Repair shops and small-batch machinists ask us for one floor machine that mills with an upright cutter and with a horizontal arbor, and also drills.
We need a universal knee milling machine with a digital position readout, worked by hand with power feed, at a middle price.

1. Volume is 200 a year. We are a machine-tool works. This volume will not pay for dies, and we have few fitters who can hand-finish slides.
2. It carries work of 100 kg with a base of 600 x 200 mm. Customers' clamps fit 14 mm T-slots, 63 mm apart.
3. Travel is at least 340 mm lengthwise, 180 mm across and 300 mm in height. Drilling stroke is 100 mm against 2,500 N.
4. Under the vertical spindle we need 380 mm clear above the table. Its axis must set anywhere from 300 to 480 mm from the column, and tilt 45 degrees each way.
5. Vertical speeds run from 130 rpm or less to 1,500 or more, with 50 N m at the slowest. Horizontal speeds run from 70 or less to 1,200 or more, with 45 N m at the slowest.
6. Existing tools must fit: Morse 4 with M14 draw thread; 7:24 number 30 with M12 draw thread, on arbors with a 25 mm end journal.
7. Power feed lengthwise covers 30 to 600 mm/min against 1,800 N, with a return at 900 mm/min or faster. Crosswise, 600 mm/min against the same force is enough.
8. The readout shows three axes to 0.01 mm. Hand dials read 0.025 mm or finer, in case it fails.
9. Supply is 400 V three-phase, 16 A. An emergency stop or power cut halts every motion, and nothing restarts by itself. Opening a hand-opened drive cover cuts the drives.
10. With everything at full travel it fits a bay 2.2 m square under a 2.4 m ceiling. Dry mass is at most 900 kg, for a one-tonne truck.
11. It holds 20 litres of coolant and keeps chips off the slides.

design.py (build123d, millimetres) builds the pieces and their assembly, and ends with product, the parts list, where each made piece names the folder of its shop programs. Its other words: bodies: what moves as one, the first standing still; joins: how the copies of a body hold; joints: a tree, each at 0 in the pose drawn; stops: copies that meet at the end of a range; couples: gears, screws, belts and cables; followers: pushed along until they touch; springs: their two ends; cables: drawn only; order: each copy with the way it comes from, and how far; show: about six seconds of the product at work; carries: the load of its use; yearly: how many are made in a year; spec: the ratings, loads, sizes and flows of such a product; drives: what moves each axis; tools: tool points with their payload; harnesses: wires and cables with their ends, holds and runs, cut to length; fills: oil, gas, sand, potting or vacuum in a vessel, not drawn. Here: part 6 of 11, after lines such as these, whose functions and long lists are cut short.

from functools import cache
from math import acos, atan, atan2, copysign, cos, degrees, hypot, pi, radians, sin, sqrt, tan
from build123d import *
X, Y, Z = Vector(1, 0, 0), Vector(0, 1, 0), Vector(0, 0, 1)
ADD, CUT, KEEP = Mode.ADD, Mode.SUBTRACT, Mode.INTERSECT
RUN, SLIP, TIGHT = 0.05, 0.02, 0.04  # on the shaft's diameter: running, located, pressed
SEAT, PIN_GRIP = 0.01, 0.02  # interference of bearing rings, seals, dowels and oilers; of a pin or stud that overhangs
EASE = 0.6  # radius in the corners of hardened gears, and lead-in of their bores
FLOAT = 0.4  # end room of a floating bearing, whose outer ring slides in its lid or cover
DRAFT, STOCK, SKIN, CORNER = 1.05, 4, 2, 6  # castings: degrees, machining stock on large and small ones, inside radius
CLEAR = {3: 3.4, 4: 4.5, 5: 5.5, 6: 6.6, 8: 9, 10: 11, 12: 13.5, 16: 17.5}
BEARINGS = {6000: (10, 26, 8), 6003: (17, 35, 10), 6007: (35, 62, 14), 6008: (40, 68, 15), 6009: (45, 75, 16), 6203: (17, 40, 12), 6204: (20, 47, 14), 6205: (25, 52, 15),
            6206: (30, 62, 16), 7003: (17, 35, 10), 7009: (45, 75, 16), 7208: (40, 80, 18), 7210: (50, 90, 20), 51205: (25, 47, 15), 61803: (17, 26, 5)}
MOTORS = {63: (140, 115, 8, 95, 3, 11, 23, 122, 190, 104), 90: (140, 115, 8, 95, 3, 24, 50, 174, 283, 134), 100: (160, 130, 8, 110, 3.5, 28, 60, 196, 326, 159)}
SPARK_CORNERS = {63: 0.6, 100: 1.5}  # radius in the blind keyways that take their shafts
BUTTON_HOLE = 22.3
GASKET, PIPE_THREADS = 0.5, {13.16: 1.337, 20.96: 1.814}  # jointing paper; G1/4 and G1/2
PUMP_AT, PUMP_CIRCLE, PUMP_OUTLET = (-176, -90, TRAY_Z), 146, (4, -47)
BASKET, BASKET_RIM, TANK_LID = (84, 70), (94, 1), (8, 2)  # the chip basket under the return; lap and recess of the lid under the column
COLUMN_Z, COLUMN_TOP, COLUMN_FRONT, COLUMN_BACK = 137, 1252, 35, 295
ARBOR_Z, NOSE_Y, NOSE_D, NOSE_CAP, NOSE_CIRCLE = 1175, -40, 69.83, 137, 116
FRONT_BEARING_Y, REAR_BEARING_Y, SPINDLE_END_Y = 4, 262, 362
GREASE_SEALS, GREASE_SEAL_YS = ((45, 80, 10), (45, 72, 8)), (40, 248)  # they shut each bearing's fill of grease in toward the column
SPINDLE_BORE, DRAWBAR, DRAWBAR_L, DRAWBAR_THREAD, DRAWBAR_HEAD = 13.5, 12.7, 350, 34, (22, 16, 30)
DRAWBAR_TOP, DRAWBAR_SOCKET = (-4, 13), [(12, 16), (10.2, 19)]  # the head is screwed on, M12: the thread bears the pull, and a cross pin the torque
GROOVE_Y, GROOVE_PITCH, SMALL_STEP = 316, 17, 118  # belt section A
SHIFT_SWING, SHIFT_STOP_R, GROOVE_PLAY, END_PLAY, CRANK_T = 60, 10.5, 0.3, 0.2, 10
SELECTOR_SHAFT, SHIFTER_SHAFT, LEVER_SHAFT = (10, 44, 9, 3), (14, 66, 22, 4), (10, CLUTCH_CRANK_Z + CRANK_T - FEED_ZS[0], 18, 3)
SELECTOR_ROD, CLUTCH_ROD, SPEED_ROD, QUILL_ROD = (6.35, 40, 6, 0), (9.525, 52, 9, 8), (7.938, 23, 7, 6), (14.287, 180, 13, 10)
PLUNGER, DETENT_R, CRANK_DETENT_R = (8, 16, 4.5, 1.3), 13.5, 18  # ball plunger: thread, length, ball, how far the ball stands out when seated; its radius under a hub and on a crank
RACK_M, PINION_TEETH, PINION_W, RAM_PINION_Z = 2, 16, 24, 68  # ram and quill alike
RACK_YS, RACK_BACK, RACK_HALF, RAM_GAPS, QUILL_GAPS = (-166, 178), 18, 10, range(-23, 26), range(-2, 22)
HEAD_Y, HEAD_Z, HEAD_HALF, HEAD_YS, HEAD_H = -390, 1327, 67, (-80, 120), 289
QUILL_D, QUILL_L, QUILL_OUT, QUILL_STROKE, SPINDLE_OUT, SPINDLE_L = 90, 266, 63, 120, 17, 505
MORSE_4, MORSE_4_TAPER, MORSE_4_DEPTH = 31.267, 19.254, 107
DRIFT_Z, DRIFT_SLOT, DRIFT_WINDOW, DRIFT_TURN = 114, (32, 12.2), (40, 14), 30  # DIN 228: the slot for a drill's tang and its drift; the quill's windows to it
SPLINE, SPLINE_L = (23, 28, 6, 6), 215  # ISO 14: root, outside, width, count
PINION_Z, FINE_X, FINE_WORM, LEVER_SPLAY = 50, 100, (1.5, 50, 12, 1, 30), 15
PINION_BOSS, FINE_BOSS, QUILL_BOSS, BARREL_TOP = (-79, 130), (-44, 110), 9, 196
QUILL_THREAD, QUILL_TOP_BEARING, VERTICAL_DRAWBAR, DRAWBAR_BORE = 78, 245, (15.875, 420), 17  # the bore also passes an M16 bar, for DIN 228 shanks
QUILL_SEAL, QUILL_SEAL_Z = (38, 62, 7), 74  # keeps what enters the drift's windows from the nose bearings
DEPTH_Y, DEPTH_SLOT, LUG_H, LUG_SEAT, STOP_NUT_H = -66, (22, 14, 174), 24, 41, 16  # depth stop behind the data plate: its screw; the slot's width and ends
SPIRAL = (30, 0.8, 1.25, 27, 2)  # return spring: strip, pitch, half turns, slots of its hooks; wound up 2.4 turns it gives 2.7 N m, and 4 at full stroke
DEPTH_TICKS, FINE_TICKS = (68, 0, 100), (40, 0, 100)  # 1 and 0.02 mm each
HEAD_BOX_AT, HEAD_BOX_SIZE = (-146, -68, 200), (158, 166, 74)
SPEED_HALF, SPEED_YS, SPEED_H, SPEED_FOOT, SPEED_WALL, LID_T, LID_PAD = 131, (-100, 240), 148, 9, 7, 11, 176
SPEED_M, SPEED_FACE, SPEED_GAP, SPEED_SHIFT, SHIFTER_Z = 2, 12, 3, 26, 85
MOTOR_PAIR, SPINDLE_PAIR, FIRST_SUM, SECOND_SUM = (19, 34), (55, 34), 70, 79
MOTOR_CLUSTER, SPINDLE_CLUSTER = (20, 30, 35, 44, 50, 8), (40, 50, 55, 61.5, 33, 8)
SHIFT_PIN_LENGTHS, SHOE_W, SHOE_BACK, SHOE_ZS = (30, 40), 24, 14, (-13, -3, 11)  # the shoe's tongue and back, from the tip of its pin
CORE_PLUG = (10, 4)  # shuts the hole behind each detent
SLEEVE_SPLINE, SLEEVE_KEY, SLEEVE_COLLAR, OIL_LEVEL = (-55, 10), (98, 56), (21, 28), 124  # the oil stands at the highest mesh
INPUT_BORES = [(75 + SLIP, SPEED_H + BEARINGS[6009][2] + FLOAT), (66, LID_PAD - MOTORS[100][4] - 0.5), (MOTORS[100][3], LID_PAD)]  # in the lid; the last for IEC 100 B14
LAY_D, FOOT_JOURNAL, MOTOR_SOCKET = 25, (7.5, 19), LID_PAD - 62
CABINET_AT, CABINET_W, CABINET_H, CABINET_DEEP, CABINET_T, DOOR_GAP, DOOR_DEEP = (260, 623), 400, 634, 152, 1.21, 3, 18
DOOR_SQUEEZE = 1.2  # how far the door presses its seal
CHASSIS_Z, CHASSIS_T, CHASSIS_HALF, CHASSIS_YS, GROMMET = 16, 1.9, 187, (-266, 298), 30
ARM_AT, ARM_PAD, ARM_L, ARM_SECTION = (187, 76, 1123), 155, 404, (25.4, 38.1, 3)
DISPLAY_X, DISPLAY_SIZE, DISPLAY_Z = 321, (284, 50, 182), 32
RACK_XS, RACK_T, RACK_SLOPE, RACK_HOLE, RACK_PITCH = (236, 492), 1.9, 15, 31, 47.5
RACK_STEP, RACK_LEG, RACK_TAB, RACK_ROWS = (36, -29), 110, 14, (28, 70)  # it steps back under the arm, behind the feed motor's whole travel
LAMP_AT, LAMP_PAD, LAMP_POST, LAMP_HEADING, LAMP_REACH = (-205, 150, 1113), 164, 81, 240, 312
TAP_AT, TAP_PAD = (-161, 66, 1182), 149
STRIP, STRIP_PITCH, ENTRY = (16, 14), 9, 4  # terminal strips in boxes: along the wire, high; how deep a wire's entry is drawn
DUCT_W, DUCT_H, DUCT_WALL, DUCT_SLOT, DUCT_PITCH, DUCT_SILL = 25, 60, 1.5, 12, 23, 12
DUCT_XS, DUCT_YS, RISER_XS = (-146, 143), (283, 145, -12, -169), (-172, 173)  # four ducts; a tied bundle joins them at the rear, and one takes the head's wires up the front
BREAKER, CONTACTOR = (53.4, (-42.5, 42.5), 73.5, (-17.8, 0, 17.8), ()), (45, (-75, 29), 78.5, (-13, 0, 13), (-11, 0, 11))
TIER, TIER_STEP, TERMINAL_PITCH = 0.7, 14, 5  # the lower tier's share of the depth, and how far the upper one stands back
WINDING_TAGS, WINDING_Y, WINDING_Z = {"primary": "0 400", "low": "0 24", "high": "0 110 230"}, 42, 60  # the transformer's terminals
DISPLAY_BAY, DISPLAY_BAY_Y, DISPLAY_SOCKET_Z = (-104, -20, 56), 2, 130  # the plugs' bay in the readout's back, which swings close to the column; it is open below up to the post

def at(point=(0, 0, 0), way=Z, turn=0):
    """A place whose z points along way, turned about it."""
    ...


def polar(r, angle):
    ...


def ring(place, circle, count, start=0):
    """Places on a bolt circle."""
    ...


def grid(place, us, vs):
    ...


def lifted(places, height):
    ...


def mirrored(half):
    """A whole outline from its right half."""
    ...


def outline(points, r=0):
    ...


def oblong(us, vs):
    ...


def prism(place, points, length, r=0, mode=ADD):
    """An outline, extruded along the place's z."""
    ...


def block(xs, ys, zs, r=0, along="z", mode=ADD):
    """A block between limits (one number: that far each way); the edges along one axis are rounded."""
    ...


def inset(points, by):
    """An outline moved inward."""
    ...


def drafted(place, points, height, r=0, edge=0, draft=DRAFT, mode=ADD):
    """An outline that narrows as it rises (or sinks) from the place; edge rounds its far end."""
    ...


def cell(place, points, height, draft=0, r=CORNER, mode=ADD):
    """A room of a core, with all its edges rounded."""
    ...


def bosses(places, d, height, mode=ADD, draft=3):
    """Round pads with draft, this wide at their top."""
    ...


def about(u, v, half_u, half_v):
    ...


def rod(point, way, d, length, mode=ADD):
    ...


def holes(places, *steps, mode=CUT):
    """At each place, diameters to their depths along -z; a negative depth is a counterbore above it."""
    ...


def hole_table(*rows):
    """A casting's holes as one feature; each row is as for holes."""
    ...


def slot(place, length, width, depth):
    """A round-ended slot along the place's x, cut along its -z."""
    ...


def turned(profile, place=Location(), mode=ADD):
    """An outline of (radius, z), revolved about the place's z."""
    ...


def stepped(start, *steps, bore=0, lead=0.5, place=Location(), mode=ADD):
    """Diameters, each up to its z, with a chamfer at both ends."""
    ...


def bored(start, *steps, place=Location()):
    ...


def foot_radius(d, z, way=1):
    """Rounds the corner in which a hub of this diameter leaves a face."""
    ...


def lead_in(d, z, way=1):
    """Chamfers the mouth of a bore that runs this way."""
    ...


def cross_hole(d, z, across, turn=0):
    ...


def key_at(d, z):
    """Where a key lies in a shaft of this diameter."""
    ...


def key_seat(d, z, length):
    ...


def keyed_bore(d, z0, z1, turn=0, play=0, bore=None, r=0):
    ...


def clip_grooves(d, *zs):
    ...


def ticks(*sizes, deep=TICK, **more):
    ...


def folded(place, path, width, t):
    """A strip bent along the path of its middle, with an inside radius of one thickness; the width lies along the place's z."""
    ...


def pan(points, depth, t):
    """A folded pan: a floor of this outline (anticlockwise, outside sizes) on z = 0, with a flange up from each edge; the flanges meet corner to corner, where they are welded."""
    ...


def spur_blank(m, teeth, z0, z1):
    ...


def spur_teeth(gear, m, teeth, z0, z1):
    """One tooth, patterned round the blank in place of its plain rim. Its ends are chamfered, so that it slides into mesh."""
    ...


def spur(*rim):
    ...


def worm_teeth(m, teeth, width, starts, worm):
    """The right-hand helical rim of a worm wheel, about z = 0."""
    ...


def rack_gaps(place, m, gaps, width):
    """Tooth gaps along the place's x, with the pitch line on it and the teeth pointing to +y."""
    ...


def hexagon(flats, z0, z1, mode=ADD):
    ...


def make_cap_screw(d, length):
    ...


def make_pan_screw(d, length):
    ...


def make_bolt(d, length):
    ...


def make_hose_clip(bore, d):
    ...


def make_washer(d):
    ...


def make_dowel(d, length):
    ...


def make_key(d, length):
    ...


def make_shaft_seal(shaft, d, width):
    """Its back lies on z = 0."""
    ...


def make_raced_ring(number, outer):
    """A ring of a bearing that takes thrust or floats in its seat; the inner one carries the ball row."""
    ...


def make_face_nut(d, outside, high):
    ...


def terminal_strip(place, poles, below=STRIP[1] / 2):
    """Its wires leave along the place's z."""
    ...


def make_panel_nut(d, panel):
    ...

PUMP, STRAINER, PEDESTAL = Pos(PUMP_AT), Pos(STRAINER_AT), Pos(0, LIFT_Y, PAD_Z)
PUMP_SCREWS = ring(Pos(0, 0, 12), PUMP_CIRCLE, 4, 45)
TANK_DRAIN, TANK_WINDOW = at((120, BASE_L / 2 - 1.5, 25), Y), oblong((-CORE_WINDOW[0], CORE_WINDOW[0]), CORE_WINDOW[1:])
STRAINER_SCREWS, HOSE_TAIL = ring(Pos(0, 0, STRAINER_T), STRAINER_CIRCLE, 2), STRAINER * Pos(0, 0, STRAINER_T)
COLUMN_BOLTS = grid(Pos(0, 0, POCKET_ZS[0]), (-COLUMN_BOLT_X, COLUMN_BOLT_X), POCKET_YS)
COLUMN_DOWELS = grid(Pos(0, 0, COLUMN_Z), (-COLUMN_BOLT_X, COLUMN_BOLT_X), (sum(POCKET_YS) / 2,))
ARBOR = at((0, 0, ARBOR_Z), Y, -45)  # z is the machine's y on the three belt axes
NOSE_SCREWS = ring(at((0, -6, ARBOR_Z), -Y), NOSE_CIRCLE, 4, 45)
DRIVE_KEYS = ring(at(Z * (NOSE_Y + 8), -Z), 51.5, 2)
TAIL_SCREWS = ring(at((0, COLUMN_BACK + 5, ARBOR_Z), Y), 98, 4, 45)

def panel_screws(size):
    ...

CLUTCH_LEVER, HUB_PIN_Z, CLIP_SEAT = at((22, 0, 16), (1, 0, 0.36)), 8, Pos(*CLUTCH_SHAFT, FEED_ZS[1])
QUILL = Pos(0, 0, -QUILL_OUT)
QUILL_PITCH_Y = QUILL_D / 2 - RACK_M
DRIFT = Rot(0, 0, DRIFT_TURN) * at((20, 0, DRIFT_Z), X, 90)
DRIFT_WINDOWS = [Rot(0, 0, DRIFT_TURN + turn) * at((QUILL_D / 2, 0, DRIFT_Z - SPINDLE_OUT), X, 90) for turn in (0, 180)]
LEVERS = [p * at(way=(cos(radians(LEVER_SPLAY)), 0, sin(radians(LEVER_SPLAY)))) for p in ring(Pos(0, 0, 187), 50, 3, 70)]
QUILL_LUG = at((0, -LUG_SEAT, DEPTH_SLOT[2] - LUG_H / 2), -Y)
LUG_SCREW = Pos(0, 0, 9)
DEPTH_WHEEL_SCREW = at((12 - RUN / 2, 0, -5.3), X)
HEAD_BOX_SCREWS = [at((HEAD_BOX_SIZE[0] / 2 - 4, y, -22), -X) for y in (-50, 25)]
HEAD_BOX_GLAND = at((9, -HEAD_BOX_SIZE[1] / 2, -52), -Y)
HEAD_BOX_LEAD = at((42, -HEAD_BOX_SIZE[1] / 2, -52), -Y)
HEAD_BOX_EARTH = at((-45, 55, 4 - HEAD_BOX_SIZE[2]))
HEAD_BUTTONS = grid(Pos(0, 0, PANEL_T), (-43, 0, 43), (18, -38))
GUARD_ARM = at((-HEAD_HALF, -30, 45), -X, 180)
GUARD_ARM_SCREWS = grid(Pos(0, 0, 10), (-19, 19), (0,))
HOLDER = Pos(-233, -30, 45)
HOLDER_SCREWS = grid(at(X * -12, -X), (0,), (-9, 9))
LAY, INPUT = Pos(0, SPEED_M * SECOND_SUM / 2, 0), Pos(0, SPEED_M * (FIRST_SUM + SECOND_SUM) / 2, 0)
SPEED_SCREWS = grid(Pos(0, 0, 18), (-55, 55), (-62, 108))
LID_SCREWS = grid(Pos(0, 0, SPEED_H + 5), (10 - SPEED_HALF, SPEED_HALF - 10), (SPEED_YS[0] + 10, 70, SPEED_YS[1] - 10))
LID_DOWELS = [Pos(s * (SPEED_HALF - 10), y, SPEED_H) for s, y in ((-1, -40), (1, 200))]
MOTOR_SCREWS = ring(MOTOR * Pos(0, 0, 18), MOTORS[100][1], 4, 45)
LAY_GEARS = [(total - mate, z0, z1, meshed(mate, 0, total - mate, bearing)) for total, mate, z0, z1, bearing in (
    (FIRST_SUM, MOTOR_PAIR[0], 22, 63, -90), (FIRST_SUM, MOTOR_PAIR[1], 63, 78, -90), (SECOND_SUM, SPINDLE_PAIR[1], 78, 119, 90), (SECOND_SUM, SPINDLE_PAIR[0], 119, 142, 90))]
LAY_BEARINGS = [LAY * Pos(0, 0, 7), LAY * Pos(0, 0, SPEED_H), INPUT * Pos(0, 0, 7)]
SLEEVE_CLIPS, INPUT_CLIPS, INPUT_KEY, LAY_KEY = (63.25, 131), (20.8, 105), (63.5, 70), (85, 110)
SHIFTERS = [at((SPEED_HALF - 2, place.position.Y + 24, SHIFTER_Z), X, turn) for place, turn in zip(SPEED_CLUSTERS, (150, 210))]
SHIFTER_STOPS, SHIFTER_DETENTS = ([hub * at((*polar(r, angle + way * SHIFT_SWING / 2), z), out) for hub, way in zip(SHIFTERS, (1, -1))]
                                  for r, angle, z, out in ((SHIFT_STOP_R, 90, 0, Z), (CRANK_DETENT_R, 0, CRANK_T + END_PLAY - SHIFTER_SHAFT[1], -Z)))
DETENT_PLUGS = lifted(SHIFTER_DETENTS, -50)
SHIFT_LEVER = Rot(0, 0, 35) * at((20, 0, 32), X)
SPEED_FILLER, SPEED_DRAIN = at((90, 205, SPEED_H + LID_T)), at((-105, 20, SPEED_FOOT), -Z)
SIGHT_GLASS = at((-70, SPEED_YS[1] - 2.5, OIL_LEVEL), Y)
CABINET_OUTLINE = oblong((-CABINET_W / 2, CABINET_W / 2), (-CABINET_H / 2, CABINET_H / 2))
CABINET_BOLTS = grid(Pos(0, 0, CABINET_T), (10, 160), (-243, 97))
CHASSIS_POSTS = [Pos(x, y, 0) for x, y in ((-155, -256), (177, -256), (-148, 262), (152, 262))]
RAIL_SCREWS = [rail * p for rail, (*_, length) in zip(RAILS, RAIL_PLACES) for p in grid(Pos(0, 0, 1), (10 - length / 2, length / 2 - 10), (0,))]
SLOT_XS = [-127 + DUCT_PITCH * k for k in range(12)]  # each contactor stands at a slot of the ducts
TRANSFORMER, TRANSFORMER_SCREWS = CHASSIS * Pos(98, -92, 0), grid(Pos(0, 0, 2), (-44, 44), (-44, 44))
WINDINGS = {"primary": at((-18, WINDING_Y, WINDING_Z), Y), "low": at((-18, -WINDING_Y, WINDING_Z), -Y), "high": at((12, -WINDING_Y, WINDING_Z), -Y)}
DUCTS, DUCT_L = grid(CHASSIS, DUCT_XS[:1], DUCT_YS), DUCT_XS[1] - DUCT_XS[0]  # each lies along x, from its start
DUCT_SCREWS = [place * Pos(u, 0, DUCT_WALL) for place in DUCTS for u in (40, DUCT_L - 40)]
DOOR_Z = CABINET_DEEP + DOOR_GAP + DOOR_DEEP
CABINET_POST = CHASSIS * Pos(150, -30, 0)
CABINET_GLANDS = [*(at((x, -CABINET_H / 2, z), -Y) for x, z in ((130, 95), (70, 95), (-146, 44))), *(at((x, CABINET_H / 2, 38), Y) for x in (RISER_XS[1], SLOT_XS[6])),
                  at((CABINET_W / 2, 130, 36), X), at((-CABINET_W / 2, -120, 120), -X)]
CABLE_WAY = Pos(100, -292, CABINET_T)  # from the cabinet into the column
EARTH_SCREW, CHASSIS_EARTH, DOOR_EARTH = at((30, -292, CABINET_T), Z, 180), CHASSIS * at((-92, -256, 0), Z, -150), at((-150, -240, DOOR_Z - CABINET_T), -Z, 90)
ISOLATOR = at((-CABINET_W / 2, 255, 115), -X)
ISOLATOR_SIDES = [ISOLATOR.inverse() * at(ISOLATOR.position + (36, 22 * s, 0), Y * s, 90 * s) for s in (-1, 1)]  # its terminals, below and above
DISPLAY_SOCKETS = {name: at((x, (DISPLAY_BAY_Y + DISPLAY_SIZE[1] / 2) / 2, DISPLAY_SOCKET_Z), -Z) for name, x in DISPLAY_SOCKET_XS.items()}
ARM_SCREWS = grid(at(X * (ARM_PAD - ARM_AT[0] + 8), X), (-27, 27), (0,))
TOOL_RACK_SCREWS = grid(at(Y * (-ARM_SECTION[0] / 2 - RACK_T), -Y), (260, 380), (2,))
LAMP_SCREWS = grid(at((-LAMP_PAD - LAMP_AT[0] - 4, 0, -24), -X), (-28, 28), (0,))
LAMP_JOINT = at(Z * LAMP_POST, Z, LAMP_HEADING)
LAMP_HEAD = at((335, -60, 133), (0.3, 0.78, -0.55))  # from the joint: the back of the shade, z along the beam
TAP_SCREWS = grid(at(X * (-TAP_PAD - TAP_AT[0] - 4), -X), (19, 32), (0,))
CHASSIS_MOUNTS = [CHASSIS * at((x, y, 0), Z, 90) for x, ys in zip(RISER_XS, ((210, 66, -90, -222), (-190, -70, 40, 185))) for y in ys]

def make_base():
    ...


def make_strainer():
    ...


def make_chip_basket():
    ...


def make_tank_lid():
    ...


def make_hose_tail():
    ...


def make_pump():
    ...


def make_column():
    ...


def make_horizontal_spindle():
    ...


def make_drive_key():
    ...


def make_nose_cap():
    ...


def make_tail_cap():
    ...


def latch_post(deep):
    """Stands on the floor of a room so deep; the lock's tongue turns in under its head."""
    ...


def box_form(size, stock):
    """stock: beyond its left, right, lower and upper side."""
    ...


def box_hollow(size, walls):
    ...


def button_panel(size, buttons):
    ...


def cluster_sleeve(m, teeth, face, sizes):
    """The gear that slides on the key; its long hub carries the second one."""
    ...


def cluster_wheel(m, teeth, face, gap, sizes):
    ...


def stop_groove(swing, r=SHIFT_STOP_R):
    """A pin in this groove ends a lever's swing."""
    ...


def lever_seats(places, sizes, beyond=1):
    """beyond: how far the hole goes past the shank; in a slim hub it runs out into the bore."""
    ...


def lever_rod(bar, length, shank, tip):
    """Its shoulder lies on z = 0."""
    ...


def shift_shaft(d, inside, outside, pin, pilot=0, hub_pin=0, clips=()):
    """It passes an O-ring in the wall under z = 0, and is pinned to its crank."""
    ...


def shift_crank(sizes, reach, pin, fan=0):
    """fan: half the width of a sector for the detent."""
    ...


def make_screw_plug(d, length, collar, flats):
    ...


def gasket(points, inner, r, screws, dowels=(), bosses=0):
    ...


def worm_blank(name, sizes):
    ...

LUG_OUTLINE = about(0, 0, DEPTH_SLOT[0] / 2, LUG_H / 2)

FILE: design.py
def make_quill():
    lug = QUILL.inverse() * QUILL_LUG
    with BuildPart() as quill:
        stepped(0, (QUILL_D - RUN, QUILL_L), lead=1)
        bored(0, (QUILL_THREAD, 12), (75, 44), (69, 64), (QUILL_SEAL[1] - SEAT, QUILL_SEAL_Z), (57, QUILL_TOP_BEARING), (62 - SEAT, QUILL_L))
        rack_gaps(at((0, QUILL_PITCH_Y, QUILL_OUT + PINION_Z), -X, -90), RACK_M, QUILL_GAPS, 50)
        prism(lug, LUG_OUTLINE, 5, 5, CUT)
        holes([lug], (8, 14))
        for place in DRIFT_WINDOWS:
            slot(place, *DRIFT_WINDOW, 19)
    return quill.part


def make_quill_lug():
    with BuildPart() as lug:  # keys the quill, and meets the stop nut
        prism(Location(), about(0, 0, (DEPTH_SLOT[0] - RUN) / 2, LUG_H / 2), -HEAD_YS[0] - LUG_SEAT - 2, 6.2)
        holes([LUG_SCREW], (CLEAR[8], 9), (14, -30))
        cross_hole(CLEAR[12], -DEPTH_Y - LUG_SEAT, LUG_H, 90)
    return lug.part


def make_stop_nut():
    with BuildPart() as nut:  # the slot keeps it from turning
        block(DEPTH_SLOT[0] / 2 - 0.1, 11, (0, STOP_NUT_H), 6.2, "y")
        Hole(6)
    return nut.part


def make_depth_screw():
    with BuildPart() as screw:  # M12; it hangs from its head
        stepped(-QUILL_BOSS, (8 - RUN, DEPTH_SLOT[1] + 2), (12, DEPTH_SLOT[2] - 18), (12 - RUN, BARREL_TOP - 6), (15, BARREL_TOP))
    return screw.part


def make_depth_wheel():
    with BuildPart() as wheel:  # knurled
        stepped(-QUILL_BOSS, (26, -END_PLAY), bore=8)
        holes([DEPTH_WHEEL_SCREW], (5, 10), (5, -2))
    return wheel.part


def spline_outline():
    """The hub's side of six straight teeth that centre on their tips."""
    root, d, width, count = SPLINE
    half = width / 2
    foot, tip = (sqrt(r * r - half * half) for r in (root / 2, d / 2))
    tooth = [(foot, -half), (tip, -half), *(polar(d / 2, a) for a in (-6, 0, 6)), (tip, half), (foot, half)]
    return [tuple(Vector(p).rotate(Axis.Z, 360 * k / count))[:2] for k in range(count) for p in tooth]


def spline_slots(k):
    """One indexing of the spindle: the floor of a gap, and a flank at each side. Each is a place, a length, a width and a depth."""
    root, d, width, count = SPLINE
    r, half = root / 2 - 4 * RUN, width / 2 - RUN
    foot = sqrt(r * r - half * half)
    floor, gap = polar(r, 180 / count - degrees(atan2(half, foot)))
    return [(Rot(0, 0, 360 * (k + 0.5) / count) * at((d / 2, y, SPINDLE_L), X, 90), 2 * SPLINE_L, 2 * gap, d / 2 - x) for x, y in ((floor, 0), (half, foot + gap), (half, -foot - gap))]


MORSE_SOCKET = [(MORSE_4 / 2, 0), ((MORSE_4 - MORSE_4_DEPTH / MORSE_4_TAPER) / 2, MORSE_4_DEPTH)]
SPINDLE_SEATS = [(d, SPINDLE_OUT + z) for d, z in ((62, -1), (52, 12), (45 + SEAT, 42), (45, 60), (QUILL_SEAL[0], QUILL_TOP_BEARING), (30 + SEAT, QUILL_L))]


def make_vertical_spindle():
    with BuildPart() as spindle:
        stepped(0, *SPINDLE_SEATS, (SPLINE[1] - 2 * RUN, SPINDLE_L), lead=1)
        turned([(0, 0), *MORSE_SOCKET, (DRAWBAR_BORE / 2, MORSE_4_DEPTH), (DRAWBAR_BORE / 2, SPINDLE_L), (0, SPINDLE_L)], mode=CUT)  # Morse 4 socket
        slot(DRIFT, *DRIFT_SLOT, 40)
        for k in range(SPLINE[3]):
            for sizes in spline_slots(k):
                slot(*sizes)
    return spindle.part


def make_vertical_drawbar():
    d, length = VERTICAL_DRAWBAR
    with BuildPart() as bar:
        stepped(-length, (14, DRAWBAR_THREAD - length), (d, DRAWBAR_TOP[0]), (12, DRAWBAR_TOP[1]), lead=1)
        cross_hole(4 - SEAT, 7, 14)
    return bar.part


def make_quill_retainer():
    with BuildPart() as retainer:
        stepped(0, (QUILL_THREAD, 8.5), (74, 12), bore=53)
        bored(2, (62 - SEAT, 10), (67, 12))
        holes(ring(at(way=-Z), 69, 2), (4, 5))
    return retainer.part


SPRING_X, HUB_KEY, HUB_THREAD = PINION_BOSS[0] - 5 - SPIRAL[0], (160, 28), (200, 220)
PINION_STEPS = [(16, PINION_BOSS[0] - 1), (25 - RUN, END_PLAY - 24), (26.5, 40), (25 - RUN, 88), (20 - SLIP, HUB_THREAD[0]), (12, HUB_THREAD[1])]
HOOK_SLOT = at((8, 0, SPRING_X + SPIRAL[0] / 2 - 3), X, 90), SPIRAL[0] + 8, SPIRAL[4], 5


def make_quill_pinion():
    with BuildPart() as shaft:
        stepped(SPRING_X - 3, *PINION_STEPS, lead=1)
        spur(RACK_M, PINION_TEETH, -PINION_W / 2, PINION_W / 2)
        key_seat(20, *HUB_KEY)
        slot(*HOOK_SLOT)  # takes the spring's hook
    return shaft.part


def make_return_spring():
    width, thick, pitch, count, hook = SPIRAL
    rim = 9 + pitch / 2 * (count - 1)
    with BuildPart() as spring:  # its ends are folded double
        with BuildSketch():
            with BuildLine():
                for r in (9 - thick / 2, 9 + thick / 2):
                    for k in range(count):
                        CenterArc((pitch / 2 * (k % 2), 0), r + pitch / 2 * k, -180 * k, -180)
                for x in (9, -rim):
                    Line((x - thick / 2, 0), (x + thick / 2, 0))
            make_face()
            for xs in ((3.2, 9 + thick / 2), (-32, thick / 2 - rim)):
                Polygon(*oblong(xs, (SLIP - hook / 2, hook / 2 - SLIP)), align=None)
        extrude(amount=width, dir=Z)
    return spring.part


SPRING_SLOT = at((-33, 0, 0), -X, 90), 2 * (1 - SPRING_X - HEAD_HALF), SPIRAL[4], 6.2


def make_spring_cover():
    with BuildPart() as cover:
        stepped(0, (66, 68), lead=2)
        bored(0, (54, 64))
        slot(*SPRING_SLOT)
        rod(Z * 6, Y, 5, 34, CUT)
    return cover.part


def clutch_cone(z):
    return 22 + (z - FINE_X + 2) * tan(radians(12)), z


@cache
def make_fine_wheel():
    with BuildPart() as wheel:  # the hollow half of the cone clutch
        worm_teeth(*FINE_WORM)
        stepped(-12, (34, -5), (62, 12))
        turned([(0, -2), *((r, z - FINE_X) for r, z in (clutch_cone(FINE_X - 2), clutch_cone(FINE_X + 12))), (0, 12)], mode=CUT)
        Hole(10 + SLIP)
    return wheel.part


@cache
def make_lever_hub():
    with BuildPart() as hub:
        turned([(0, FINE_X), clutch_cone(FINE_X), clutch_cone(FINE_X + 14), (26, FINE_X + 14), (26, 148), (33, 148), (33, 170), (28, 173), (28, 200), (25, 203), (0, 203)])
        keyed_bore(20, FINE_X, 203)
        lever_seats(LEVERS, QUILL_ROD, 8)
    return hub.part


@cache
def make_depth_dial():
    with BuildPart() as dial:
        stepped(0, (DEPTH_TICKS[0], 17.5), bore=52 + RUN)
        rod(Z * 12, X, 5, 35, CUT)
        ticks(*DEPTH_TICKS)
    return dial.part


@cache
def make_fine_cover():
    with BuildPart() as cover:
        stepped(0, (82 + 2 * TIGHT, 6), bore=52.5)
    return cover.part


@cache
def make_feed_lever():
    return lever_rod(*QUILL_ROD)


@cache
def make_clutch_nut():
    with BuildPart() as nut:  # tension lever, tapped M12
        stepped(0, (24, 8), (18, 24), lead=1)
        turned([(0, 0), (3, 0), (3, 24), (5, 26), (8, 52), (6, 57), (0, 57)], at(Z * 19, (1, 0, 0.25)))
        bored(0, (12, 19))
    return nut.part


@cache
def make_quill_clamp():
    with BuildPart() as lever:  # clamping lever M10 with a brass tip
        stepped(0, (7, 3), (10, 92), (17, 108))
        turned([(0, 0), (4.5, 0), (6, 44), (4, 48), (0, 48)], at(Z * 101, (1, 0, 0.4)))
    return lever.part


def make_fine_worm():
    with BuildPart() as worm:
        worm_blank("fine", FINE_WORM)
        stepped(-36, (12 - RUN, -19.9), (20, 69.9), (12 - RUN, 158), lead=1)
    return worm.part


@cache
def make_fine_bush():
    with BuildPart() as bush:
        stepped(0, (35 + TIGHT, 40), bore=12)
    return bush.part


@cache
def make_fine_dial():
    with BuildPart() as dial:
        stepped(0, (FINE_TICKS[0], 18), bore=12)
        rod(Z * 12, X, 5, 21, CUT)
        ticks(*FINE_TICKS)
    return dial.part


@cache
def make_fine_hand_wheel():
    with BuildPart() as wheel:
        stepped(0, (26, 28), lead=2)
        with Locations((0, 0, 24)):
            Torus(45.5, 3.5)
        prism(at(Z * 22, Z, 45), oblong((-45, 45), (-6, 6)), 4)
        Hole(6)
        rod(Z * 10, X, 5, 14, CUT)
    return wheel.part


@cache
def make_guard_arm():
    with BuildPart() as arm:
        block(28, 18, (0, 10), 2, "y")
        block(8, 18, (10, 148))
        fillet([e for e in arm.edges().filter_by(Axis.Y) if abs(e.center().X) < 9 and e.center().Z < 11], 5)
        holes(GUARD_ARM_SCREWS, (CLEAR[6], 10))
        holes([GUARD_ARM.inverse() * HOLDER * p for p in HOLDER_SCREWS], (5, 46))
    return arm.part


@cache
def make_guard_holder():
    with BuildPart() as holder:  # takes the shield's rod; its cap holds the interlock contact
        block(18, 18, (-27, 28), 4)
        block((-20, 18), 19, (28, 40), 4)
        turned([(0, -55), (6, -55), (9, -48), (12, -27), (0, -27)])
        holes(HOLDER_SCREWS, (CLEAR[5], 30), (9.5, -6))
        rod((-18, 0, -22), X, 5, 14, CUT)
    return holder.part


def head_box_form():
    return box_form(HEAD_BOX_SIZE, (1, STOCK, STOCK, 1))


def head_box_hollow():
    return box_hollow(HEAD_BOX_SIZE, (5, 4, 4, 5))


def make_head_box():
    form, hollow = head_box_form(), head_box_hollow()
    width, high, deep = HEAD_BOX_SIZE
    with BuildPart() as box:
        add(form)
        add(hollow, mode=CUT)
        block((-width, width / 2), (-high / 2, high), (-deep, 0), mode=KEEP)
        holes(panel_screws(HEAD_BOX_SIZE), (4, 16))
        holes(HEAD_BOX_SCREWS, (CLEAR[6], 4))
        holes([HEAD_BOX_GLAND, HEAD_BOX_LEAD], (20.5, 4))
        holes([HEAD_BOX_EARTH], (6, 4))
    return box.part


@cache
def make_head_panel():
    return button_panel(HEAD_BOX_SIZE, HEAD_BUTTONS)


# ---- Speed box
SPEED_OUTLINE = oblong((-SPEED_HALF, SPEED_HALF), SPEED_YS)


def speed_case_form():
    """Cast with its open side down."""
    with BuildPart() as form:
        drafted(Pos(0, 0, SPEED_H + SKIN), SPEED_OUTLINE, SPEED_FOOT - SPEED_H - SKIN, 8, 4)
        drafted(Pos(0, 0, SPEED_FOOT), oblong((-HEAD_HALF - 6, HEAD_HALF + 6), (HEAD_YS[0], INPUT.position.Y + 30)), -SPEED_FOOT - SKIN, 4, draft=3)
        bosses([at(Z * -SKIN, -Z)], 74, 4)
    return form.part


def speed_case_hollow():
    floor = SPEED_FOOT + SPEED_WALL
    with BuildPart() as core:
        cell(Pos(0, 0, SPEED_H + 12), inset(SPEED_OUTLINE, SPEED_WALL), floor - SPEED_H - 12, DRAFT)
        for x, y, _ in (p.position for p in LID_SCREWS + LID_DOWELS):
            ends = (y - (20 if y < SPEED_YS[0] + 20 else 9), y + (20 if y > SPEED_YS[1] - 20 else 9))
            block((x - copysign(9, x), 2 * x), ends, (SPEED_H - 26, SPEED_H + 12), 8, mode=CUT)
        holes(lifted(SPEED_SCREWS, 1), (24, 5))
        for place, d, top in ((Location(), 84, 21), (LAY, 54, 19), (INPUT, 54, 19)):
            holes([place * Pos(0, 0, top)], (d, top))
        for hub, detent in zip(SHIFTERS, SHIFTER_DETENTS):
            block((detent.position.X, SPEED_HALF), (detent.position.Y - 9, hub.position.Y + 15), (SHIFTER_Z - 15, SHIFTER_Z + 13), 8, "x", CUT)
        holes([SIGHT_GLASS], (34, 10))
        rod(Z * (-4 - SKIN), Z, 54, 30)
    return core.part

def make_speed_case():
    form, hollow = speed_case_form(), speed_case_hollow()
    with BuildPart() as case:
        add(form)
        add(hollow, mode=CUT)
        stepped(-4, (70 - RUN, 0), (6 * SPEED_HALF, SPEED_H - GASKET), lead=0, mode=KEEP)  # its spigot locates it in the head
        bored(-4, (62 - SEAT, 6), (68 - SEAT, 21))
        hole_table(
            (SHIFTERS, (32, -STOCK), SHIFTER_SHAFT[:2]),
            (SHIFTER_STOPS, (3, 7)),
            (SHIFTER_DETENTS, (PLUNGER[0], 20)),
            (lifted(SHIFTER_DETENTS, -20), (CLEAR[8], 40)),
            (DETENT_PLUGS, (CORE_PLUG[0], 12)),
            (LAY_BEARINGS[::2], (40 - SEAT, -12), (30, 1)),
            (SPEED_SCREWS, (CLEAR[8], 18)),
            (lifted(SPEED_SCREWS, -1), (16, -3)),
            (LID_SCREWS, (6, 26)),
            (LID_DOWELS, (6 - SEAT, 14)),
            ([SPEED_DRAIN], (13.16, 8)),
            ([SIGHT_GLASS], (33, -STOCK), (20.96, 10)),
        )
    return case.part


def make_lid_gasket():
    return gasket(inset(SPEED_OUTLINE, 0.5), inset(SPEED_OUTLINE, SPEED_WALL), 6, LID_SCREWS, LID_DOWELS, 17)


def speed_lid_form():
    sole, top = SPEED_H - SKIN, SPEED_H + LID_T
    with BuildPart() as form:
        drafted(Pos(0, 0, sole), SPEED_OUTLINE, LID_T + SKIN, 8, 2, 2)
        for place, d, high, core in ((INPUT, MOTORS[100][0] + 4, LID_PAD + SKIN, 56), (LAY, 56, SPEED_H + 20, 0), (Location(), 82, SPEED_H + 20 + SKIN, 50)):
            bosses([place * Pos(0, 0, top)], d, high - top)
            if core:
                bosses([place * at(Z * high, -Z)], core, high - sole, CUT)
    return form.part


def make_speed_lid():
    form = speed_lid_form()
    with BuildPart() as lid:
        add(form)
        block(2 * SPEED_HALF, 2 * SPEED_HALF, (SPEED_H, LID_PAD), mode=KEEP)
        bored(SPEED_H, (62 + SLIP, SPEED_H + BEARINGS[6007][2] + FLOAT), (56, SPEED_H + 20), (90, LID_PAD))
        bored(SPEED_H, (40 + SLIP, SPEED_H + BEARINGS[6203][2] + FLOAT), place=LAY)
        bored(SPEED_H, *INPUT_BORES, place=INPUT)
        hole_table(
            (MOTOR_SCREWS, (CLEAR[8], 18), (14, -10)),
            (LID_SCREWS, (CLEAR[6], 5), (11, -6)),
            (LID_DOWELS, (6 + SLIP, -LID_T)),
            ([SPEED_FILLER], (13.16, LID_T)),
        )
    return lid.part


def make_drive_sleeve():
    low, high = SLEEVE_SPLINE
    with BuildPart() as sleeve:
        stepped(low, (39, -6), (40 + SEAT, SLEEVE_COLLAR[0]), (47, SLEEVE_COLLAR[1]), (40 - RUN, SPEED_H), (35 + SEAT, SPEED_H + 14), lead=1)
        bored(low, (SPLINE[0], high), (29, SPEED_H + 14))
        prism(Pos(0, 0, low), spline_outline(), high - low, mode=CUT)
        key_seat(40, *SLEEVE_KEY)
        clip_grooves(40, *SLEEVE_CLIPS)
    return sleeve.part


def make_input_shaft():
    with BuildPart() as shaft:  # its socket takes the motor's shaft
        stepped(FOOT_JOURNAL[0], (17 + SEAT, FOOT_JOURNAL[1]), (20 - RUN, 108), (45, SPEED_H - 4), (51, SPEED_H), (45 + SEAT, LID_PAD - 5))
        keyed_bore(MOTORS[100][5], MOTOR_SOCKET, LID_PAD, -90, r=SPARK_CORNERS[100])
        key_seat(20, *INPUT_KEY)
        clip_grooves(20, *INPUT_CLIPS)
    return shaft.part


def make_lay_shaft():
    with BuildPart() as shaft:
        stepped(FOOT_JOURNAL[0], (17 + SEAT, FOOT_JOURNAL[1]), (23, 20), (31, 22), (LAY_D - SLIP, SPEED_H - 2), (23, SPEED_H), (17 + SEAT, SPEED_H + 11.5))
        key_seat(LAY_D, *LAY_KEY)
        clip_grooves(LAY_D, LAY_GEARS[3][2])
    return shaft.part


def lay_gear(k):
    teeth, z0, z1, turn = LAY_GEARS[k]
    rim = SPEED_M, teeth, 0, SPEED_FACE
    with BuildPart() as gear:
        spur_blank(*rim)
        stepped(SPEED_FACE - 1, (38, z1 - z0))
        foot_radius(38, SPEED_FACE)
        keyed_bore(LAY_D, 0, z1 - z0, -turn, r=EASE)
        lead_in(LAY_D, 0)
        spur_teeth(gear, *rim)
    return gear.part


@cache
def make_lay_first_gear():
    return lay_gear(0)


@cache
def make_lay_second_gear():
    return lay_gear(1)


@cache
def make_lay_third_gear():
    return lay_gear(2)


@cache
def make_lay_fourth_gear():
    return lay_gear(3)


@cache
def make_motor_cluster_sleeve():
    return cluster_sleeve(SPEED_M, MOTOR_PAIR[0], SPEED_FACE, MOTOR_CLUSTER)


@cache
def make_motor_cluster_wheel():
    return cluster_wheel(SPEED_M, MOTOR_PAIR[1], SPEED_FACE, SPEED_GAP, MOTOR_CLUSTER)


@cache
def make_spindle_cluster_sleeve():
    return cluster_sleeve(SPEED_M, SPINDLE_PAIR[0], SPEED_FACE, SPINDLE_CLUSTER)


@cache
def make_spindle_cluster_wheel():
    return cluster_wheel(SPEED_M, SPINDLE_PAIR[1], SPEED_FACE, SPEED_GAP, SPINDLE_CLUSTER)


@cache
def make_speed_shifter():
    with BuildPart() as hub:
        stepped(END_PLAY, (30, 13), (42, 47), lead=1)
        bored(0, (SHIFTER_SHAFT[0], SHIFTER_SHAFT[2] + 1))
        cross_hole(4, HUB_PIN_Z, 32, 90)
        lever_seats([SHIFT_LEVER], SPEED_ROD)
        stop_groove(SHIFT_SWING)
    return hub.part


@cache
def make_shifter_shaft():
    return shift_shaft(*SHIFTER_SHAFT, hub_pin=4)


@cache
def make_speed_crank():
    return shift_crank(SHIFTER_SHAFT, SPEED_SHIFT, 8, 14)


@cache
def make_shift_shoe():
    (tip, neck, back), pin = SHOE_ZS, SPINDLE_CLUSTER[5]
    with BuildPart() as shoe:  # swivels on the crank's pin, and lies flat in the cluster's groove
        block(SHOE_W / 2, SHOE_BACK / 2, (neck, back), 2)
        block(SHOE_W / 2, pin / 2, (tip, neck))
        bored(-END_PLAY, (pin + 2 * RUN, back))
    return shoe.part


@cache
def make_core_plug():
    d, high = CORE_PLUG
    with BuildPart() as plug:  # DIN 443
        stepped(-high, (d + TIGHT, 0), lead=0.3)
        bored(-high, (d - 1.5, -0.75))
    return plug.part


@cache
def make_speed_lever():
    return lever_rod(*SPEED_ROD)


@cache
def make_sight_glass():
    with BuildPart() as glass:
        stepped(-7, (20.96, 1))
        hexagon(27, 0, 8)
        bored(6, (18, 8))
    return glass.part


@cache
def make_drawbar_cap():
    with BuildPart() as cap:
        stepped(-4, (56 + 2 * TIGHT, 0), (64, 3))  # it is lifted off to reach the drawbar; its gripping ribs are drawn plain
        bored(-4, (52, 0))
    return cap.part


# ---- Cabinet
@cache
def make_cabinet():
    with BuildPart() as cabinet:
        pan(CABINET_OUTLINE, CABINET_DEEP, CABINET_T)
        holes(CABINET_BOLTS, (CLEAR[8], CABINET_T))
        holes(CABINET_GLANDS, (20.4, CABINET_T))
        holes([ISOLATOR], (BUTTON_HOLE, CABINET_T))
        holes([CABLE_WAY], (GROMMET, CABINET_T))
        holes([EARTH_SCREW], (CLEAR[6], CABINET_T))
    return cabinet.part


@cache
def make_cabinet_door():
    with BuildPart() as door:
        pan(CABINET_OUTLINE, DOOR_DEEP, CABINET_T)
        holes([Pos(150, 0, CABINET_T)], (20.2, CABINET_T))
    return door.part


@cache
def make_door_seal():
    with BuildPart() as seal:  # grips the cabinet's rim; the door's edge sinks into its hollow bulb, which is drawn solid
        block(CABINET_W / 2 - 0.2, CABINET_H / 2 - 0.2, (0, DOOR_GAP + DOOR_SQUEEZE))
        block(CABINET_W / 2 - CABINET_T, CABINET_H / 2 - CABINET_T, (-8, 0))
        block(CABINET_W / 2 - 6, CABINET_H / 2 - 6, (-8, DOOR_GAP + DOOR_SQUEEZE), 3, mode=CUT)
    return seal.part


@cache
def make_chassis():
    with BuildPart() as plate:
        block(CHASSIS_HALF, CHASSIS_YS, (0, CHASSIS_T), 6)
        holes(lifted(CHASSIS_POSTS, CHASSIS_T), (CLEAR[6], CHASSIS_T))
        screws = RAIL_SCREWS + DUCT_SCREWS + CHASSIS_MOUNTS + [TRANSFORMER * p for p in TRANSFORMER_SCREWS]
        holes(lifted(screws, -CHASSIS_Z), (4, 5))
        holes(lifted([CHASSIS_EARTH], -CHASSIS_Z), (CLEAR[6], CHASSIS_T))
        holes(lifted([CABINET_POST], -CHASSIS_Z), (CLEAR[8], CHASSIS_T))
    return plate.part


@cache
def make_cabinet_post():
    return latch_post(DOOR_Z - CHASSIS_Z - CHASSIS_T)


@cache
def make_rail(length):
    with BuildPart() as rail:  # DIN rail 35 x 7.5
        prism(at(X * (-length / 2), X), mirrored([(13.5, 0), (13.5, 6.5), (17.5, 6.5), (17.5, 7.5), (12.5, 7.5), (12.5, 1)]), length)
        holes(grid(Pos(0, 0, 1), (10 - length / 2, length / 2 - 10), (0,)), (CLEAR[4], 1))
    return rail.part


@cache
def make_duct():
    with BuildPart() as duct:  # slotted trunking
        block((0, DUCT_L), DUCT_W / 2, (0, DUCT_H - DUCT_WALL))
        block((0, DUCT_L), DUCT_W / 2 - DUCT_WALL, (DUCT_WALL, DUCT_H), mode=CUT)
        with Locations(*[(x - DUCT_XS[0], 0, DUCT_SILL + DUCT_H / 2) for x in SLOT_XS]):
            Box(DUCT_SLOT, DUCT_W, DUCT_H, mode=CUT)
        holes(grid(Pos(0, 0, DUCT_WALL), (40, DUCT_L - 40), (0,)), (CLEAR[4], DUCT_WALL))
    return duct.part


@cache
def make_duct_cover():
    with BuildPart() as cover:  # its lips, which clip into the fingers, are drawn inside them
        block((0, DUCT_L), DUCT_W / 2, (DUCT_H - DUCT_WALL, DUCT_H))
        for side in (-1, 1):
            block((0, DUCT_L), (side * (DUCT_W / 2 - DUCT_WALL), side * (DUCT_W / 2 - 2 * DUCT_WALL)), (DUCT_H - 5, DUCT_H - DUCT_WALL))
    return cover.part


def device_side(device, top, upper=False):
    """Where the wires leave the top or bottom of a rail device, from its lower or upper tier."""
    _, ys, deep, *_ = device
    way = 1 if top else -1
    return at((0, ys[top] - way * TIER_STEP * upper, (1 + TIER) * deep / 2 if upper else TIER * deep - 12), Y * way)


@cache
def make_rail_device(device):
    width, ys, deep, *tiers = device
    with BuildPart() as case:
        block(width / 2, ys, (3, TIER * deep))
        block(width / 2, (ys[0] + TIER_STEP, ys[1] - TIER_STEP), (TIER * deep, deep))
        prism(at(X * (-width / 2), X), mirrored([(15, 3), (15, 6.5), (17.5, 6.5), (17.5, 7.5)]), width, mode=CUT)
        d = 7 if len(tiers[0]) < 4 else 4
        for upper, xs in enumerate(tiers):  # each terminal: its screw, and the wire's entry
            back = TIER_STEP * (upper + 0.5) + 1
            if xs:
                hole_table((grid(Pos(0, 0, deep if upper else TIER * deep), xs, (ys[0] + back, ys[1] - back)), (d - 1, 4)),
                           ([p for top in (0, 1) for p in grid(device_side(device, top, upper), xs, (0,))], (d, ENTRY)))
    return case.part


@cache
def make_transformer():
    with BuildPart() as transformer:
        block(50, 50, (0, 2), 3)
        block(60, 24, (2, 102))
        block(38, 38, (22, 82), 10)
        for name, place in WINDINGS.items():
            terminal_strip(place, len(WINDING_TAGS[name].split()))
        holes(TRANSFORMER_SCREWS, (CLEAR[4], 2))
    return transformer.part


@cache
def make_isolator():
    with BuildPart() as switch:
        block(22, 22, (-50, -CABINET_T), 4)
        bored(-14, (22, 0))
        holes([p for side in ISOLATOR_SIDES for p in grid(side, CONTACTOR[3], (0,))], (7, ENTRY))
    return switch.part


@cache
def make_isolator_handle():
    with BuildPart() as handle:
        stepped(-14, (22, 1), (44, 14))
        block(24, 24, (0, 4), 4)
        block(20, 5, (14, 30), 3)
    return handle.part


@cache
def make_plug():
    with BuildPart() as plug:  # IEC 60309, 16 A, 5 poles
        stepped(0, (30, 22), (56, 92), (52, 128), lead=2)
        bored(96, (47, 128))
        holes(ring(Pos(0, 0, 124), 26.5, 5), (5, 29), mode=ADD)
    return plug.part


# ---- Readout
@cache
def make_arm_bracket():
    back, gap = ARM_PAD - ARM_AT[0], ARM_SECTION[1] / 2
    with BuildPart() as bracket:
        block((back, back + 8), 38, 27, 4, "x")
        block((back, 15), 15, 27, 6)
        block((back + 12, 16), 16, gap, mode=CUT)
        Hole(5)
        holes(ARM_SCREWS, (CLEAR[8], 8))
    return bracket.part


@cache
def make_readout_arm():
    width, high, wall = ARM_SECTION
    with BuildPart() as arm:
        block((-13, ARM_L), width / 2, high / 2)
        block((-13, ARM_L), width / 2 - wall, high / 2 - wall, mode=CUT)
        holes([Pos(0, 0, high / 2)], (10.1, high))
        holes([Pos(DISPLAY_X, 0, high / 2)], (CLEAR[8], high))
        holes(TOOL_RACK_SCREWS, (5, 8))
    return arm.part


@cache
def make_tool_rack():
    y, (back, z), slope = -(ARM_SECTION[0] + RACK_T) / 2, RACK_STEP, Vector(0, *polar(1, -90 - RACK_SLOPE))
    face = at((0, back, z), X.cross(slope)) * Pos(0, 0, RACK_T)  # on the sloping leg, y down it
    with BuildPart() as rack:
        folded(at(X * RACK_XS[0], X), [(y, 16), (y, z), (back, z), (back + RACK_LEG * slope.Y, z + RACK_LEG * slope.Z)], RACK_XS[1] - RACK_XS[0], RACK_T)
        block((ARM_L, RACK_XS[1]), (y - 5, back - 12), (z - 3, 16), mode=CUT)
        prism(face * Pos(0, 0, 2), oblong((ARM_L, RACK_XS[1]), (-5, 6)), -20, mode=CUT)
        for edge, tab in ((RACK_XS[0], 306), (RACK_XS[1], 414)):
            prism(face, [(edge, RACK_LEG - RACK_TAB), (tab + (edge - tab) / 12, RACK_LEG - RACK_TAB), (tab, RACK_LEG + 1), (edge, RACK_LEG + 1)], -2 * RACK_T, mode=CUT)
        holes(grid(face, [sum(RACK_XS) / 2 + k * RACK_PITCH for k in range(-2, 3)], RACK_ROWS), (RACK_HOLE, 2 * RACK_T))
        holes(TOOL_RACK_SCREWS, (CLEAR[5], RACK_T))
        holes([Pos(DISPLAY_X, 0, z + RACK_T)], (8, 2 * RACK_T))  # a key reaches the display's screw
    return rack.part


@cache
def make_display():
    """Stands on its post at the origin; the front is at -y."""
    width, deep, high = DISPLAY_SIZE
    foot = DISPLAY_Z - ARM_SECTION[1] / 2
    with BuildPart() as display:
        block(width / 2, deep / 2, (foot, foot + high), 8, "y")
        fillet(display.edges().group_by(Axis.Y)[0], 4)
        block((-128, -12), (-deep / 2, 2 - deep / 2), (foot + 56, foot + 158), 2, "y", CUT)
        block((0, 130), (-deep / 2, 1 - deep / 2), (foot + 14, foot + 158), 3, "y", CUT)
        stepped(0, (36, 5), (24, foot + 1), lead=0)
        bored(0, (8, 16))
        block(DISPLAY_BAY[::2], (DISPLAY_BAY_Y, deep), (foot + 12, DISPLAY_SOCKET_Z), mode=CUT)
        block(DISPLAY_BAY[:2], (DISPLAY_BAY_Y, deep), (0, foot + 12), mode=CUT)
        for place in (DISPLAY_SOCKETS[axis] for axis in "XYZ"):  # D-sub 9 sockets of the scales
            prism(place, about(0, 0, 9.5, 5.2), -6, 2, CUT)
            prism(place, about(0, 0, 8.1, 3.9), -6, 2)
        prism(DISPLAY_SOCKETS["inlet"], about(0, 0, 12.8, 8.8), -17, 2, CUT)  # IEC 60320 C14 inlet
        for x, y in ((-7, -2), (0, 2), (7, -2)):
            prism(DISPLAY_SOCKETS["inlet"] * Pos(0, 0, -17), about(x, y, 1, 2), 16)
    return display.part


@cache
def make_screen():
    with BuildPart() as screen:
        block(58, 51, (0, 1.5), 2)
    return screen.part


@cache
def make_keypad():
    with BuildPart() as pad:
        block(65, 72, (0, 1), 3)
        with Locations(*grid(Pos(0, 0, 1), (-48, -24), (-46, -26, -6, 14, 34)), *grid(Pos(0, 0, 1), range(-48, 60, 20), (58,))):
            Box(14, 12, 2)
        block((-7, 59), (-46, 42), (0, 1.6), 2)  # the number keys
        with Locations(*grid(Pos(26, -2, 2), (-24, -8, 8, 24), (-34, -17, 0, 17, 34))):
            Box(12, 13, 1.5)
    return pad.part


# ---- Lamp and coolant tap
@cache
def make_lamp_base():
    wall = -LAMP_PAD - LAMP_AT[0]
    with BuildPart() as base:
        loft([Pos(0, 0, z) * outline(oblong((x, wall), (-20, 20)), 4) for z, x in ((-46, -44), (0, -26))])
        block((wall - 4, wall), 34, (-46, -2), 4, "x")
        stepped(-1, (20, 6), (30, 14), (15, LAMP_POST - 18), lead=0)
        prism(LAMP_JOINT * at(Y * 14, -Y), oblong((-15, 15), (-24, 15)), 28, 11)
        prism(LAMP_JOINT * at(Y * 7, -Y), oblong((-16, 16), (-19, 16)), 14, mode=CUT)
        prism(LAMP_JOINT * at(Y * 7, -Y), [(4, -19), (16, -31), (16, -19)], 14, mode=CUT)
        holes([LAMP_JOINT * at(Y * 14, Y)], (8, 28), mode=ADD)
        rod((-14, 0, -45), -Z, 16, 26)
        holes(LAMP_SCREWS, (CLEAR[5], 4))
    return base.part


@cache
def make_lamp_arm():
    with BuildPart() as arm:
        rod(Y * -7, Y, 30, 14)
        rod((0, 0, 0), (1, 0, 0.045), 13, LAMP_REACH)
        rod((LAMP_REACH, -20, 12), Y, 36, 40)
        rod((LAMP_REACH, 0, 12), (12, -18, 70), 13, 90)
        turned([(0, 10), (37, 10), (43, 16), (46, 124), (42, 124), (20, 96), (0, 92)], LAMP_HEAD)
        rod(Y * -7, Y, 8 + RUN, 14, CUT)
    return arm.part


@cache
def make_lamp_bezel():
    with BuildPart() as bezel:
        stepped(116, (101, 134), bore=80, lead=2)
        bored(116, (92, 124))
        holes(ring(Pos(0, 0, 132), 100, 10), (8, 14), mode=ADD)
    return bezel.part


@cache
def make_tap():
    wall = -TAP_PAD - TAP_AT[0]
    with BuildPart() as tap:
        block(12, 12, 18, 3)
        block((wall - 4, wall), (0, 39), 10, 3, "x")
        stepped(-52, (19, -17), (20, 44))
        rod(Y * -11, -Y, 10, 10)
        block((-22, 6), (-25, -20), 5, 2, "y")  # its lever
        Hole(5)
        bored(34, (13.16, 44))
        holes(TAP_SCREWS, (CLEAR[5], 4))
    return tap.part


@cache
def make_gooseneck():
    with BuildPart() as pipe:
        with BuildLine():
            bend = Spline((0, 0, 44), (4, -8, 92), (32, -72, 140), (58, -135, 146), (36, -180, 136), (2, -190, 100), tangents=((0, 0, 1), (-0.42, 0, -1)))
            Line(bend @ 1, bend @ 1 + (bend % 1) * 320)
        with BuildSketch(Plane.XY.offset(44)):
            Circle(6)
            Circle(4, mode=CUT)
        sweep()
        stepped(35, (13.16, 44), (17, 58), bore=7)
        turned([(4, 0), (8, 0), (8, 22), (3.5, 48), (2, 48)], at(bend @ 1 + (bend % 1) * 320, bend % 1))
    return pipe.part


if __name__ == "__main__":
    assembly = Compound(children=[
        Location() * make_base(),  # Base-1
        STRAINER * make_strainer(),  # Strainer-1
        STRAINER * make_chip_basket(),  # Chip basket-1
        Pos(0, 0, COLUMN_Z - TANK_LID[1]) * make_tank_lid(),  # Tank lid-1
        TANK_DRAIN * make_screw_plug(20.96, 12, 26, 19),  # Tank plug-1
        *[STRAINER * p * make_pan_screw(4, 10) for p in STRAINER_SCREWS],  # Pan screw M4x10
        HOSE_TAIL * make_hose_tail(),  # Hose tail-1
        STRAINER * Pos(0, 0, CABINET_T) * make_panel_nut(20, CABINET_T),  # Ring nut
        PUMP * make_pump(),  # Coolant pump-1
        *[PUMP * p * make_cap_screw(6, 20) for p in PUMP_SCREWS],  # Cap screw M6x20
        PUMP * at((*PUMP_OUTLET, 120), Z, 180) * make_hose_clip(19, 25),  # Hose clip
        Location() * make_column(),  # Column-1
        *[p * make_dowel(10, 30) for p in lifted(COLUMN_DOWELS, -16)],  # Column dowel
        *[p * make_washer(16) for p in COLUMN_BOLTS],  # Column washer
        *[p * make_bolt(16, 70) for p in lifted(COLUMN_BOLTS, 3)],  # Column bolt
        ARBOR * make_horizontal_spindle(),  # Horizontal spindle-1
        *[ARBOR * p * make_drive_key() for p in DRIVE_KEYS],  # Drive key
        *[ARBOR * p * make_cap_screw(6, 20) for p in lifted(DRIVE_KEYS, 9)],  # Cap screw M6x20
        ARBOR * Pos(0, 0, FRONT_BEARING_Y) * make_raced_ring(7210, False),  # Arbor front inner ring-1
        ARBOR * Pos(0, 0, FRONT_BEARING_Y) * make_raced_ring(7210, True),  # Arbor front outer ring-1
        ARBOR * Pos(0, 0, REAR_BEARING_Y) * make_raced_ring(7208, False),  # Arbor rear inner ring-1
        ARBOR * Pos(0, 0, REAR_BEARING_Y) * make_raced_ring(7208, True),  # Arbor rear outer ring-1
        ARBOR * Pos(0, 0, REAR_BEARING_Y + 18) * make_face_nut(40, 58, 14),  # Arbor lock nut-1
        ARBOR * at(Z * GREASE_SEAL_YS[0], -Z) * make_shaft_seal(*GREASE_SEALS[0]),  # Front grease seal-1
        ARBOR * at(Z * GREASE_SEAL_YS[1]) * make_shaft_seal(*GREASE_SEALS[1]),  # Rear grease seal-1
        ARBOR * make_nose_cap(),  # Nose cap-1
        ARBOR * Pos(0, 0, -10) * make_shaft_seal(NOSE_D, 85, 8),  # Nose seal-1
        *[p * make_cap_screw(8, 20) for p in NOSE_SCREWS],  # Cap screw M8x20
        ARBOR * Pos(0, 0, COLUMN_BACK) * make_tail_cap(),  # Tail cap-1
        ARBOR * at(Z * (COLUMN_BACK + 8), -Z) * make_shaft_seal(35 - SLIP, 52, 7),  # Tail seal-1
        *[p * make_cap_screw(6, 20) for p in TAIL_SCREWS],  # Cap screw M6x20
        ARBOR * key_at(35, GROOVE_Y + GROOVE_PITCH) * make_key(35, 32),  # Spindle pulley key-1
